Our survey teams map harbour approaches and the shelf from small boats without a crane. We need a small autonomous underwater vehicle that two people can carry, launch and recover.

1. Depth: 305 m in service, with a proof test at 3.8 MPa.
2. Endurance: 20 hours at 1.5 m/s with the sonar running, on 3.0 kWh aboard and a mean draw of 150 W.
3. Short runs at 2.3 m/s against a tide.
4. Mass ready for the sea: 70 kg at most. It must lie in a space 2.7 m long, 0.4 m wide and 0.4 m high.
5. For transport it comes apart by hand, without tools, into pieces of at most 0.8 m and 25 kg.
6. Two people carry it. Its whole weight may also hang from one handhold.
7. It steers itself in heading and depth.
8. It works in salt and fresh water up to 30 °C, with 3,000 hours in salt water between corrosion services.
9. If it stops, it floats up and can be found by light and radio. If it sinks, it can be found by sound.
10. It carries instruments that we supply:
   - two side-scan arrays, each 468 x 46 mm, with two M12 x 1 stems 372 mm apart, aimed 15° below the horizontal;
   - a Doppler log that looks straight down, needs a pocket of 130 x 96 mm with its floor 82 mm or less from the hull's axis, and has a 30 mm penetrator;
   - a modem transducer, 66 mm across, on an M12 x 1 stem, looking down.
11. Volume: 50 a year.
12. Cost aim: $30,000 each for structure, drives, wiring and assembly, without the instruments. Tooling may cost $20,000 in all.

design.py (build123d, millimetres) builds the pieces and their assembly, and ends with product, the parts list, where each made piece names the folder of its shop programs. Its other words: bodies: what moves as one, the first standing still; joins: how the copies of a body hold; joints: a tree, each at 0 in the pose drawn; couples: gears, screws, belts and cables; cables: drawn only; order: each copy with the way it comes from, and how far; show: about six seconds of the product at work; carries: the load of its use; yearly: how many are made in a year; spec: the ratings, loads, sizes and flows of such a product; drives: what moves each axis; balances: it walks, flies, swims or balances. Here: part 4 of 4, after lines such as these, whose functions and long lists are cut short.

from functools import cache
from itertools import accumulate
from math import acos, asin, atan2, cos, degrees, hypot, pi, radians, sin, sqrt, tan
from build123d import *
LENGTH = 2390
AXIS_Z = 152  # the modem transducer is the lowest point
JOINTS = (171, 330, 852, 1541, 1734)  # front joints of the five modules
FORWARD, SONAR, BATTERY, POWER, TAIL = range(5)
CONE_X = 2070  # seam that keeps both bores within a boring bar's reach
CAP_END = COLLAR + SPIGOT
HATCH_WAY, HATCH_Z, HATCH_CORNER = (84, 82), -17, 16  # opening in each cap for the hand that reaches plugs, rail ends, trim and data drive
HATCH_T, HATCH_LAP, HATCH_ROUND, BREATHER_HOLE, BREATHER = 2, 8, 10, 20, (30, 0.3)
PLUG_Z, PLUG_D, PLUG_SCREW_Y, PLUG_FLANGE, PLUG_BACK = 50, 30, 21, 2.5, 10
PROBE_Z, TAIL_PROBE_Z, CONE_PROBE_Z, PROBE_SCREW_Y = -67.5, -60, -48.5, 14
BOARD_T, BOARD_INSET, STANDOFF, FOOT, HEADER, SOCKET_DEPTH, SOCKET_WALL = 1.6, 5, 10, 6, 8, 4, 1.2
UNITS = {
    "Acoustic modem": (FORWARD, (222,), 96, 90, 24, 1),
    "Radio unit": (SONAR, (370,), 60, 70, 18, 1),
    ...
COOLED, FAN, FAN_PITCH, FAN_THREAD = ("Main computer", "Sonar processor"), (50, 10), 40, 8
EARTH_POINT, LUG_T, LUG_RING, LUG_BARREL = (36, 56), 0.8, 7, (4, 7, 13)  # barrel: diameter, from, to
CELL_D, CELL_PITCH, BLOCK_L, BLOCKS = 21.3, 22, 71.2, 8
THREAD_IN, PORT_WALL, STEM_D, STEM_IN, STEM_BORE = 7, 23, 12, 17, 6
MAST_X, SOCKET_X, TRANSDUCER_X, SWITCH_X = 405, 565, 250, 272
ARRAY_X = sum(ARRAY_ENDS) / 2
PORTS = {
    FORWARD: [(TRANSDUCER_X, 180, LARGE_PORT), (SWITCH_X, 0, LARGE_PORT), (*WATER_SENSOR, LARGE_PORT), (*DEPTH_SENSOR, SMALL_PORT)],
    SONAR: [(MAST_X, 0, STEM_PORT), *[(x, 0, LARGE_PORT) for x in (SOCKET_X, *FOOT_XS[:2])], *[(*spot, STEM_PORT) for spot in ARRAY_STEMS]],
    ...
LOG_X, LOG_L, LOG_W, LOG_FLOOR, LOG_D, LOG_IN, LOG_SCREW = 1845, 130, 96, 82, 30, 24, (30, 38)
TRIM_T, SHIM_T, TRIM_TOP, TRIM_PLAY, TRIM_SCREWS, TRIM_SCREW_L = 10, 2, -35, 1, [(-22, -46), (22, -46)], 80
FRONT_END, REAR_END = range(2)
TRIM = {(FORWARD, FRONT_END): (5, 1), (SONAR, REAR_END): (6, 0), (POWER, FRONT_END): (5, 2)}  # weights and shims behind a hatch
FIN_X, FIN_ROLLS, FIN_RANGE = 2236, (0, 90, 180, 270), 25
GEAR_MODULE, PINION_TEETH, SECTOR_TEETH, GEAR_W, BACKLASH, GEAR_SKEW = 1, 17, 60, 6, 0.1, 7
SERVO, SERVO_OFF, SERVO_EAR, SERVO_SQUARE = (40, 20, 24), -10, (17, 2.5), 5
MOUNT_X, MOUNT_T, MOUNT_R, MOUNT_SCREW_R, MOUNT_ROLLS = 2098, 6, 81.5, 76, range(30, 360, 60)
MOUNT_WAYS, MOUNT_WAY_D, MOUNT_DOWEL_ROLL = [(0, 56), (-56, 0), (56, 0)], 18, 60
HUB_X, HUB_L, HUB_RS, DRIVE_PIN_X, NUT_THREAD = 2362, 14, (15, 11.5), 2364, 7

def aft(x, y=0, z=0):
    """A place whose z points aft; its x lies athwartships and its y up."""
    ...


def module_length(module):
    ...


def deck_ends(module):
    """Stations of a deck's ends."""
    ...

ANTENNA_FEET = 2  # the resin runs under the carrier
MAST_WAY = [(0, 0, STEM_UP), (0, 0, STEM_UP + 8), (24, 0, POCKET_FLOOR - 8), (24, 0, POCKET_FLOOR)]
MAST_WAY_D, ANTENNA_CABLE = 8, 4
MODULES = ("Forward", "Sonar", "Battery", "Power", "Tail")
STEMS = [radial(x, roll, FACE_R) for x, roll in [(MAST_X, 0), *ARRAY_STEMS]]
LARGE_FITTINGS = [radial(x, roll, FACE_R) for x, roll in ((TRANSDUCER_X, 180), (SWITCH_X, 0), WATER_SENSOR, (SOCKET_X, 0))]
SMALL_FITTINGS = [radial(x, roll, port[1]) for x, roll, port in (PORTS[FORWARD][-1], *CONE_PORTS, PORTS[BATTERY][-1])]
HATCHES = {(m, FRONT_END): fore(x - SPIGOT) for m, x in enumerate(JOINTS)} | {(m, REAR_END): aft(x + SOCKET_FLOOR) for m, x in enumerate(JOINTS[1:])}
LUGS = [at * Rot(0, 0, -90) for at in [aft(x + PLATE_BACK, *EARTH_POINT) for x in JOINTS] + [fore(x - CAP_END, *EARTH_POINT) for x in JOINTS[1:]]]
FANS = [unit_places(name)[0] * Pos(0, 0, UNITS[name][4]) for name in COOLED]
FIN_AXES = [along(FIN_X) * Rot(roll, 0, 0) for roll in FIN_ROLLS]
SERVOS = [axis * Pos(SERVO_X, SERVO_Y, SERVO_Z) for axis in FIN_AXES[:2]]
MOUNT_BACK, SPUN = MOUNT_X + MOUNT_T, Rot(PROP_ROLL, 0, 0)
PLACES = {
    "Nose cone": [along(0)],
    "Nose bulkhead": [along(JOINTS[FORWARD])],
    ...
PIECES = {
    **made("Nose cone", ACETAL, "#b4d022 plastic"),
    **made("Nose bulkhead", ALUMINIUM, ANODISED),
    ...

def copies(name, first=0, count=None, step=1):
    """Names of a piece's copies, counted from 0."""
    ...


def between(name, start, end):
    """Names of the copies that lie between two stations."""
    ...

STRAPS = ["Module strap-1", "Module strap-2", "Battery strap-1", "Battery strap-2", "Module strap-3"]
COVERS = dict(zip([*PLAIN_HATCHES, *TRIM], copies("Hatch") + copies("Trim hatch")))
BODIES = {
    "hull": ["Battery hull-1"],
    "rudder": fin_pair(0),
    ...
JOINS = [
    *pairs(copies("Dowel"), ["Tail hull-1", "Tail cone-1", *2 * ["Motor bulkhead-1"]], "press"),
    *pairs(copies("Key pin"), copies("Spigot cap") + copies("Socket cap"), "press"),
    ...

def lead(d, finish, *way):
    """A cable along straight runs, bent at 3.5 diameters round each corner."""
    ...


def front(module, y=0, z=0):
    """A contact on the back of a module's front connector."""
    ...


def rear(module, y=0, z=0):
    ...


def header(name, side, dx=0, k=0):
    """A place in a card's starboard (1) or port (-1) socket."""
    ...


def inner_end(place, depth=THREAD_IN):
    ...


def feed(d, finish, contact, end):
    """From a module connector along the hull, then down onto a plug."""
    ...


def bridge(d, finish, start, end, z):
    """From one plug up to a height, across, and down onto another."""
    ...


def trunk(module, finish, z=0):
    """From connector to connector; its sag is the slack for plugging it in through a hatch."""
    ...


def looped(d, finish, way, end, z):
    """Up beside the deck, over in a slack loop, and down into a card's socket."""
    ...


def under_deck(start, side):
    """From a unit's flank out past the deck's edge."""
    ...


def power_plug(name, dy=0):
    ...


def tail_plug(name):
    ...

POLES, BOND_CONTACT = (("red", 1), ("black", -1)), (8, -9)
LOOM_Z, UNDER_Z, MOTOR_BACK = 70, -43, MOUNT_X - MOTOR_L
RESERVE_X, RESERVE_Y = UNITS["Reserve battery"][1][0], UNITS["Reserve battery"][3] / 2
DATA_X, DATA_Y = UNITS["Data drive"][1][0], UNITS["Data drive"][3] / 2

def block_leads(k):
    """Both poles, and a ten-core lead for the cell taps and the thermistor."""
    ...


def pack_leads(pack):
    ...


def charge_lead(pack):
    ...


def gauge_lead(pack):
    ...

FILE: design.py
def probe_lead(module):
    """It goes round the hatch."""
    face, side = JOINTS[module + 1] - CAP_END - BOARD_T, -HATCH_WAY[0] / 2 - 5
    x = face - 6.5
    return lead(1.8, "white", (face, 0, PROBE_Z + 1), (x, 0, PROBE_Z + 1), (x, side, PROBE_Z + 5), (x, side, PLUG_Z), (x, 0.2 - PLUG_D / 2, PLUG_Z))


def bond_lead(lug, contact):
    """From a cap's earth lug to the back of its connector."""
    d, _, end = LUG_BARREL
    start, out, rise = [(lug * Pos(end + run, 0, d / 2 + up)).position for run, up in ((0, 0), (8, 0), (8, 16))]
    return lead(d / 2, "green", start, out, rise, (rise.X, *contact[1:]), contact)


def fan_lead(k, colour, pole):
    """From a fan's frame down into its card's starboard socket."""
    start, end = (FANS[k] * Pos(pole, FAN[0] / 2, FAN[1] / 2)).position, header(COOLED[k], 1, pole)
    return lead(1.2, colour, start, (*end[:2], start.Z), end)


def servo_lead(k, colour, core):
    """One of a servo's three cores, through the top or port hole of the motor bulkhead."""
    aside = 2.5 * core
    start, (y, z) = Vector(tail_plug(("rudder", "elevator")[k])) + (aside, 0, 0), MOUNT_WAYS[k]
    end, above = [(SERVOS[k] * Pos(-24, aside, SERVO[2] + up)).position for up in (0, 16)]
    y, z = (y + aside, z) if k == 0 else (y, z + aside)
    lane = [(start.X + 40, y, z + 2)] if k == 0 else [(start.X + 30, -30, z + 18), (MOTOR_BACK - 20, y, z + 14), (MOTOR_BACK + 10, y, z)]
    return lead(1.6, colour, start, (start.X, start.Y, lane[0][2]), *lane, (MOUNT_BACK + 20, y, z), above, end)


# Rails:
#   battery, 25.2 V, 2 x 30 A: eight cell blocks > two battery managers with fuses > power board
#   charge, 29.4 V, 9 A: service socket > both battery managers, whose diodes keep its contacts dead
#   drive bus, 25.2 V, 25 A fuse: power board > motor driver (18 A peak) and tail board (5 A fuse); only the magnetic switch cuts it
#   hotel bus, 25.2 V, 5 A fuse: power board > its 12 V converter, modem, sonar processor, inertial unit and Doppler log
#   12 V, 2 A: power board's converter > computer with its fan, Ethernet switch, radio and data drive
#   5 V, 0.05 A: tail board's regulator > its controller and line driver
#   reserve, 12 V: power board's 30 mA charger > reserve battery > radio and strobe, when the 12 V fails and the magnetic switch's second pole is closed
#   bond, 5 mA: anodes > tail hull > its two fingers > motor bulkhead > tail cone and stern tube by their screws, and rails > front cap > earth lug > one contact of the connector
#     > the next module's earth lug and rear cap > its tube by two fingers, and its rails > front cap, and so on to the forward module; the nose bulkhead has its own anode
# Loads and inputs:
#   motor and its Hall sensors: motor driver, commanded and enabled by the tail board
#   servos with their encoders: tail board, three cores each (2 A peak)
#   fans, 0.1 A each: the fan outputs of computer and sonar processor
#   inertial unit and Doppler log: tail module's connector; arrays: sonar processor; antenna: radio
#   transducer, water and depth sensors: modem; magnetic switch and four leak probes: module connectors > power board; the tail's two probes: tail board
#   cell taps and thermistors: battery managers, which report charge and heat to the computer over CAN
#   leak alarm, probe level and battery voltage: power board > computer, which ends the mission and drives to the surface
# On each board, two plugs are alike only where their pins are: the 12 V outlets, and the servos
# Each lead ends in a keyed plug; those of the hull's fittings and of a module's last cap go in through its open end or a hatch
CABLES = [
    # Forward module
    trunk(FORWARD, "black"),
    feed(5, "black", front(FORWARD, 8, -4), header("Acoustic modem", 1, 10)),
    looped(3, "blue", [inner_end(LARGE_FITTINGS[0]), (TRANSDUCER_X, 0, -62), (TRANSDUCER_X, -70, -42)], header("Acoustic modem", -1, 28), 16),
    looped(2, "grey", [inner_end(LARGE_FITTINGS[2]), inner_end(LARGE_FITTINGS[2], 20)], header("Acoustic modem", -1, 6), 16),
    lead(2.5, "grey", inner_end(SMALL_FITTINGS[0]), inner_end(SMALL_FITTINGS[0], 28), (238, -40, 30), header("Acoustic modem", -1, 16)),
    lead(2.5, "red", inner_end(LARGE_FITTINGS[1]), (SWITCH_X, 0, PLUG_Z + 9), rear(FORWARD, 0, 9)),
    # Sonar module
    trunk(SONAR, "black"),
    feed(4, "blue", rear(SONAR, -8, -3), header("Ethernet switch", -1, 15)),
    feed(4, "black", front(SONAR, 8, 4), header("Ethernet switch", 1, -10)),
    feed(4, "black", front(SONAR, 8, -3), header("Main computer", 1, 20)),
    feed(3, "white", front(SONAR, 3, -9), header("Main computer", 1, -10)),  # alarms and the battery's CAN
    feed(4, "black", rear(SONAR, 8, 4), header("Sonar processor", 1, 10)),
    feed(3, "black", front(SONAR, -8, -4), header("Radio unit", -1, -8)),
    bridge(4, "blue", header("Ethernet switch", -1, -18), header("Main computer", -1, 25), 10),
    bridge(4, "blue", header("Ethernet switch", -1, 0), header("Sonar processor", -1, -40), 10),
    bridge(4, "grey", header("Main computer", 1, -30), header("Radio unit", 1, 14), 14),
    lead(ANTENNA_CABLE, "black", *[tuple((STEMS[0] * Pos(p)).position) for p in (Vector(MAST_WAY[-1]) + (0, 0, ANTENNA_FEET), *MAST_WAY[2:0:-1])],
         (MAST_X, 0, 66), (MAST_X + 20, -16, 44), (380, -30, 20), header("Radio unit", -1, 10)),
    lead(5, "blue", inner_end(LARGE_FITTINGS[3]), (SOCKET_X, 0, PLUG_Z + 9), rear(SONAR, 0, 9)),
    *[looped(4, "blue", [inner_end(STEMS[k], STEM_IN), inner_end(STEMS[k], 30)], header("Sonar processor", side, 32), 20) for k, side in ((2, -1), (4, 1))],
    *[looped(2, colour, under_deck((RESERVE_X + 2 * pole + 4, RESERVE_Y, UNDER_Z), 1), header("Radio unit", 1, 2 * pole + 4), 6) for colour, pole in POLES],
    lead(2.5, "orange", *under_deck((RESERVE_X + 4, -RESERVE_Y, UNDER_Z), -1), (RESERVE_X + 4, -68, 8), (340, -9, PLUG_Z + 2), front(SONAR, -9, 2)),
    *[fan_lead(k, colour, pole) for k in range(len(COOLED)) for colour, pole in POLES],
    # Battery module
    *[cable for k in range(BLOCKS) for cable in block_leads(k)],
    *[cable for pack in range(2) for cable in (*pack_leads(pack), charge_lead(pack), gauge_lead(pack))],
    lead(7, "black", front(BATTERY, 6), (front(BATTERY)[0] + 30, 6, PLUG_Z), (960, 6, LOOM_Z), (1420, 6, LOOM_Z), (rear(BATTERY)[0] - 16, 8, PLUG_Z), rear(BATTERY, 8)),
    # Power module
    trunk(POWER, "blue", 6),  # data, and the hotel bus for the tail
    *[feed(4, colour, front(POWER, 7 + 2.5 * pole, -1), power_plug("battery", 3.6 * pole)) for colour, pole in POLES],
    *[feed(4, colour, rear(POWER, 7 + 2.5 * pole, -1), power_plug("tail", 3.6 * pole)) for colour, pole in POLES],
    feed(4, "black", front(POWER, -1, -8), power_plug("hotel")),
    feed(4, "black", front(POWER, -7, -6), power_plug("12 V")),
    feed(2.5, "red", front(POWER, -9, 0), power_plug("switch")),
    feed(2.5, "white", front(POWER, -8, 5), power_plug("leak")),
    feed(3, "white", front(POWER, -4, -2), power_plug("alarm")),
    feed(2.5, "orange", front(POWER, -5, 9), power_plug("reserve")),
    looped(3, "black", under_deck((DATA_X + 2, -DATA_Y, UNDER_Z), -1), power_plug("drive"), 8),
    lead(3, "blue", *under_deck((DATA_X - 22, DATA_Y, UNDER_Z), 1), (DATA_X - 22, 68, 8), (1548, 3, PLUG_Z - 10), front(POWER, 3, -10)),
    # Tail module
    *[feed(4, colour, front(TAIL, 7 + 2.5 * pole, 2 + 2.5 * pole), header("Motor driver", 1, 5 * pole - 8)) for colour, pole in POLES],
    feed(4, "black", front(TAIL, 5, -6), tail_plug("supply")),
    feed(4, "blue", front(TAIL, -7, -3), tail_plug("link")),
    lead(4, "grey", front(TAIL, -2, -10), (1750, -2, PLUG_Z - 10), (1780, -8, 12), (1803, -8, 12)),
    lead(4, "grey", front(TAIL, -6, 5), (1741, -6, PLUG_Z + 5), (1741, -6, UNDER_Z), (LOG_X, -6, UNDER_Z), (LOG_X, -6, LOG_IN - LOG_FLOOR)),
    bridge(3, "grey", tail_plug("driver"), header("Motor driver", -1, -10), 8),
    lead(6, "black", header("Motor driver", 1, 10), (2022, 25, 20), (MOTOR_BACK, 25, 20)),
    lead(3, "grey", header("Motor driver", -1, 10), (2022, -28, 10), (MOTOR_BACK, -28, 10)),
    *[servo_lead(k, colour, core) for k in range(2) for core, colour in ((-1, "red"), (0, "black"), (1, "white"))],
    lead(2.5, "white", tail_plug("leak"), (*tail_plug("leak")[:2], 2), (1985, -65, 2), (2070, -65, -10), (2070, -20, TAIL_PROBE_Z), (2080, 0, TAIL_PROBE_Z), (MOUNT_X - BOARD_T, 0, TAIL_PROBE_Z)),
    lead(2.5, "white", tail_plug("leak"), (*tail_plug("leak")[:2], -2), (1985, -60, -3), (2122, -60, -3), (2122, -36, -44), (2122, 0, CONE_PROBE_Z), (MOUNT_BACK + BOARD_T, 0, CONE_PROBE_Z)),
    # All modules
    *[probe_lead(m) for m in (FORWARD, SONAR, BATTERY, POWER)],
    *[bond_lead(lug, contact) for lug, contact in zip(LUGS, [front(m, *BOND_CONTACT) for m in range(len(MODULES))] + [rear(m, *BOND_CONTACT) for m in range(TAIL)])],
]


# Order of assembly

FRONT, BACK, ABOVE, BELOW = [-1, 0, 0], [1, 0, 0], [0, 0, 1], [0, 0, -1]


def put(names, way=None, travel=60):
    return {"put": [names] if isinstance(names, str) else names, **({"from": way, "travel": travel} if way else {})}


def drive_in(names, travel=60, sign=1):
    """Steps for copies that come in along their own z."""
    ways = {}
    for copy in names:
        name, _, number = copy.rpartition("-")
        way = tuple(round(sign * v, 4) + 0 for v in Plane(PLACES[name][int(number) - 1]).z_dir)
        ways.setdefault(way, []).append(copy)
    return [put(group, list(way), travel) for way, group in ways.items()]


def group(name, *steps):
    return {"group": name, "steps": list(steps)}


def span(module):
    return JOINTS[module], (*JOINTS, LENGTH)[module + 1]


def spigot_end(m):
    return group(f"spigot cap {m + 1}", put(f"Spigot cap-{m + 1}"), put(copies("Tube ring", 2 * m, 2), BACK), put(copies("Joint ring", 2 * m, 2), FRONT),
                 *drive_in([f"Guide bush-{m + 1}", f"Key pin-{m + 1}", f"Plug gasket-{m + 1}", f"Earth lug-{m + 1}"]), *drive_in([f"Module plug-{m + 1}"]),
                 *drive_in(copies("Float screw", 2 * m, 2) + [f"Earth screw-{m + 1}"]))


def socket_end(m):
    return group(f"socket cap {m + 1}", put(f"Socket cap-{m + 1}"), put(copies("Tube ring", 10 + 2 * m, 2), FRONT),
                 *drive_in([f"Module socket-{m + 1}", f"Leak probe-{m + 1}", f"Earth lug-{m + 6}", *copies("Bond finger", 2 * m, 2)]),
                 *drive_in([c for name in ("Connector screw", "Probe screw", "Finger screw") for c in copies(name, 2 * m, 2)] + [f"Earth screw-{m + 6}", f"Guide pin-{m + 2}", f"Key pin-{m + 6}"]))


def hatch_steps(end):
    """A hatch goes on once the plugs behind it are in; a trim hatch brings its stack along."""
    k, out, station = [*HATCHES].index(end), (FRONT, BACK)[end[1]], HATCHES[end].position.X
    inward = [-v for v in out]

    def own(name):
        return between(name, *sorted((station + 2 * HATCH_T * out[0], station - TRIM_SCREW_L * out[0])))

    stack = [put(own("Trim screw"), out, 90), *[put(c, inward, 90) for c in own("Trim weight") + own("Trim shim")], put(own("Trim nut"), inward, 90)] if end in TRIM else []
    return [group(f"hatch {k + 1}", put(COVERS[end]), put(f"Breather-{k + 1}", inward), *stack), put(f"@hatch {k + 1}", out, 120), put(copies("Hatch screw", 4 * k, 4), out)]


def loaded_deck(m):
    """A deck with its units; all but the battery's are screwed to their lower rails on the bench."""
    name, (start, end) = MODULES[m], deck_ends(m)
    if m == BATTERY:
        steps = [put(copies("Grommet"), ABOVE, 20)]
    else:
        steps = [put(copies(f"{name} rail", 0, 2), BELOW), put(between("Deck screw", start, end), ABOVE)]
    if m == SONAR:
        steps += [put(c, BACK, end - start) for c in copies("Keel frame")]
    if posts := between("Standoff", *span(m)):
        steps += [put(posts, BELOW)]
    for side in (-1, 1):
        for piece in [piece for piece, size in UNITS.items() if size[0] == m and size[5] == side]:
            steps += [put(copies(piece), [0, 0, side], 80)]
        steps += [s for s in drive_in(between("Unit screw", *span(m))) if s["from"][2] == -side]
    if m == SONAR:
        steps += [put("Keel weight-1", BELOW), put(copies("Keel screw"), ABOVE), put(copies("Fan"), ABOVE), put(copies("Fan screw"), ABOVE)]
    if posts:
        steps += [put(f"{name} board-1", ABOVE), put(between("Board screw", *span(m)), ABOVE)]
    return group(f"{name} deck", put(f"{name} deck-1"), *steps)


def fitted_tube(m):
    """A hull tube with all that goes through its wall."""
    def own(*names):
        return [c for name in names for c in between(name, span(m)[0], min(span(m)[1], CONE_X))]

    steps = [*drive_in(own("Port ring", "Small port ring", "Log ring")), *drive_in(own("Transducer saddle")), *[{"put": [bed], "in_place": "poured"} for bed in own("Array bed", "Mast bed")],
             *drive_in(own("Handle foot", "Transducer", "Power switch", "Water sensor", "Depth sensor", "Relief valve", "Service socket", "Sonar array", "Doppler log", "Anode"))]
    if m == SONAR:
        steps += [group("mast", put("Mast-1"), put("Mast stem-1", BELOW), put("Antenna-1", ABOVE), {"put": ["Potting-1"], "in_place": "poured"}), put("@mast", ABOVE)]
    for copy in own("Stem washer", "Stem nut"):  # each lies a spanner's length from a mouth of the tube
        at = STEMS[int(copy.rpartition("-")[2]) - 1]
        steps += [{"put": [copy], "path": [[round(-30 * v, 3) + 0 for v in Plane(at).z_dir], [120 if at.position.X > ARRAY_X else -120, 0, 0]]}]
    steps += [*drive_in(own("Cap ring")), *drive_in(own("Handle", "Port cap")), *drive_in(own("Handle screw", "Log screw", "Anode screw"), 80)]
    return group(f"{MODULES[m]} tube", put(f"{MODULES[m]} hull-1"), *steps)


def module_steps(m):
    """Chassis on one cap, tube over it, then the other cap and the hatches. The battery closes in front, where a hand has room."""
    name, length = MODULES[m], module_length(m) + 60
    rails = copies(f"{name} rail")
    caps = [(spigot_end(m), copies("Rail screw", 4 * m, 4), FRONT), (socket_end(m), copies("Rail screw", 20 + 4 * m, 4), BACK)]
    (first, first_screws, behind), (last, last_screws, way) = caps[::-1] if m == BATTERY else caps
    if m == BATTERY:
        stack = [c for pair in zip(copies("Cell frame"), copies("Cell block")) for c in pair] + copies("Cell frame", BLOCKS)
        chassis = [put(rails, way), put(first_screws, behind), *[put(c, way, length) for c in reversed(stack)], loaded_deck(m), put(f"@{name} deck", ABOVE, 80), put(copies("Battery deck screw"), ABOVE)]
    else:
        chassis = [loaded_deck(m), put(f"@{name} deck", way, length), put(rails[2:], way, length), put(first_screws, behind)]
    tube = [fitted_tube(m), put(f"@{name} tube", way, length)] if PORTS[m] else [put(f"{name} hull-1", way, length)]
    return group(f"{name} module", first, put(f"@{first['group']}"), *chassis, *tube, last, put(f"@{last['group']}", way), put(last_screws, way),
                 *hatch_steps((m, FRONT_END)), *hatch_steps((m, REAR_END)))


def yoke_steps(k):
    return group(f"yoke {k + 1}", put(f"Yoke-{k + 1}"), *drive_in([f"Sector-{k + 1}"]), *drive_in(copies("Sector screw", 2 * k, 2)))


NOSE_STEPS = group(
    "nose", put("Nose bulkhead-1"), put("Guide pin-1", BACK), put("Anode-5", FRONT), put("Anode screw-5", FRONT), put("Beacon-1", FRONT), put("Beacon cradle-1", FRONT),
    put(copies("Beacon screw"), FRONT), put("Nose cone-1", FRONT, 160), *drive_in(copies("Nose screw")))
STERN_STEPS = group(
    "stern", put("Stern tube-1"), put(copies("Stern ring"), FRONT),
    group("shaft", put("Propeller shaft-1"), put(["Bearing outer ring-1", "Bearing inner ring-1"], BACK, 140), put(copies("Shaft clip"), [0, -1, 0], 30), put("Bearing spacer-1", BACK, 140),
          put(["Bearing outer ring-2", "Bearing inner ring-2"], BACK, 140)), put("@shaft", FRONT, 140),
    put("Circlip-1", FRONT, 140), *[put(c, BACK, 80) for c in ("Shaft seal-1", "Seal spacer-1", "Shaft seal-2", "Stern bush-1")], *drive_in(["Oil screw-1"]), *drive_in(["Drive pin-2"]))
CORE_STEPS = group(
    "drive core", put("Motor bulkhead-1"), put(copies("Dowel", 2), BACK), put(["Motor case-1", "Motor rotor-1"], FRONT), put(copies("Motor screw"), BACK),
    group("coupling", put("Coupling-1"), *drive_in(["Drive pin-1"])), put("@coupling", BACK), *drive_in(["Set screw-1"], 90),
    *drive_in(copies("Leak probe", 4) + copies("Bond finger", 8)), *drive_in(copies("Probe screw", 8) + copies("Finger screw", 8)),
    loaded_deck(TAIL), put("@Tail deck", FRONT, 120), put(copies("Tail rail", 2), FRONT, 400), put(copies("Tail rail screw"), BACK),
    group("servo core", put("Servo frame-1"), *drive_in(copies("Servo case") + copies("Servo output")),
          *[step for name in ("Servo screw", "Pinion", "Pinion washer", "Pinion screw") for step in drive_in(copies(name))]),
    put("@servo core", BACK), put(copies("Frame screw"), BACK, 120))
TAIL_STEPS = group(
    "Tail module", put("Tail cone-1"), put("Dowel-2", FRONT), *drive_in(copies("Fin seal") + copies("Small port ring", 1, 2)), *drive_in(copies("Fin bush") + ["Vacuum plug-1", "Relief valve-1"]),
    yoke_steps(1), put("@yoke 2", FRONT, 200), yoke_steps(0), put("@yoke 1", FRONT, 200), *drive_in(copies("Fin shaft"), 80), put(copies("Cross screw"), BACK),
    CORE_STEPS, put("@drive core", FRONT, 160), put(copies("Bulkhead screw"), FRONT, 400), STERN_STEPS, put("@stern", BACK, 160), put(copies("Stern screw"), BACK, 120),
    group("tail shell", fitted_tube(TAIL), put("@Tail tube"), put(copies("Joint ring", 10), BACK), put("Dowel-1", BACK)), put("@tail shell", FRONT, 400),
    spigot_end(TAIL), put(f"@spigot cap {TAIL + 1}", FRONT), put(copies("Rail screw", 4 * TAIL, 4), FRONT), *hatch_steps((TAIL, FRONT_END)),
    put("Tail fairing-1", BACK, 140), *drive_in(copies("Fairing screw")), *drive_in(["Top fin-1", *copies("Fin")]), *drive_in(copies("Fin screw"), 20), put("Propeller-1", BACK), put("Hub cap-1", BACK),
    *drive_in(["Lock screw-1"]))


def joint_steps(k, module, way):
    """A module is plugged on, both clamp halves are laid in, and the strap is sprung over them and screwed to each; from then on the three come off as one."""
    unhook = {"turn": {"at": [JOINTS[k], 0, AXIS_Z], "axis": BACK, "angle": -2.2}}
    hoop = group(f"strap {k + 1}", put(STRAPS[k]), *drive_in([f"Latch keeper-{k + 1}"]), drive_in([f"Latch-{k + 1}"])[0] | unhook)
    return [module, put(f"@{module['group']}", way), *drive_in(copies("Clamp half", 2 * k, 2), 110), hoop, {"put": [f"@strap {k + 1}"], "in_place": "opened"},
            *drive_in(copies("Strap screw", 2 * k, 2))]


ORDER = [
    module_steps(BATTERY), put("@Battery module"),
    *joint_steps(BATTERY, module_steps(SONAR), FRONT),
    *joint_steps(POWER, module_steps(POWER), BACK),
    *joint_steps(SONAR, module_steps(FORWARD), FRONT),
    *joint_steps(FORWARD, NOSE_STEPS, FRONT),
    *joint_steps(TAIL, TAIL_STEPS, BACK),
]


def hinge(name, place, **more):
    plane = Plane(Pos(0, 0, AXIS_Z) * place)
    return {"name": name, "type": "hinge", "on": "hull", "moves": name, "at": list(plane.origin), "axis": [round(v) for v in plane.z_dir], **more}


FIN_RATIO, GEAR_EFFICIENCY = SECTOR_TEETH / PINION_TEETH, 0.8  # mesh, bushes and seals
STEERING = ("rudder", "elevator")

product = {
    "name": "Two-person-portable autonomous underwater vehicle, 305 m",
    "yearly": 50,
    "pieces": PIECES,
    "bodies": BODIES,
    "joins": JOINS,
    "joints": [*[hinge(name, axis, range=[-FIN_RANGE, FIN_RANGE]) for name, axis in zip(STEERING, FIN_AXES)],
               *[hinge(f"{name} pinion", servo) for name, servo in zip(STEERING, SERVOS)], hinge("propeller", aft(HUB_X))],
    "couples": [{"follows": f"{name} pinion", "drive": name, "ratio": -FIN_RATIO, "between": [f"Pinion-{k + 1}", f"Sector-{k + 1}"]} for k, name in enumerate(STEERING)],
    "drives": [*[{"joint": name, "by": [f"Servo case-{k + 1}", f"Servo output-{k + 1}"], "rated": round(FIN_RATIO * GEAR_EFFICIENCY, 1), "peak": round(2.5 * FIN_RATIO * GEAR_EFFICIENCY), "speed": 60}
                 for k, name in enumerate(STEERING)],
               {"joint": "propeller", "by": ["Motor case-1", "Motor rotor-1"], "rated": 1.3, "peak": 2, "speed": 12000}],
    "balances": True,
    "cables": CABLES,
    "order": ORDER,
    "show": [{"move": {"propeller": -360}, "seconds": 0.8, "steady": True},
             {"move": {"propeller": -1080, "elevator": -FIN_RANGE}, "seconds": 1, "steady": True},
             {"move": {"propeller": -1800, "elevator": 0, "rudder": FIN_RANGE}, "seconds": 1, "steady": True},
             {"move": {"propeller": -2880, "rudder": -FIN_RANGE}, "seconds": 1.5, "steady": True},
             {"move": {"propeller": -3600, "rudder": 0, "elevator": FIN_RANGE}, "seconds": 1, "steady": True},
             {"move": {"propeller": -3960, "elevator": 0}, "seconds": 0.8, "steady": True}],
    "carries": [{"on": ["Handle-2"], "newtons": 620, "way": [0, 0, 1]}],  # its whole weight on the middle handle
    "spec": {"size": [LENGTH, None, None], "grams": 62000, "volts": 25.2, "watts": 150, "run_hours": 20, "ip": 68,
             "loads": [{"joint": "rudder", "newton_metres": 2.8}, {"joint": "elevator", "newton_metres": 2.8}, {"joint": "propeller", "newton_metres": 1.3}]},
}
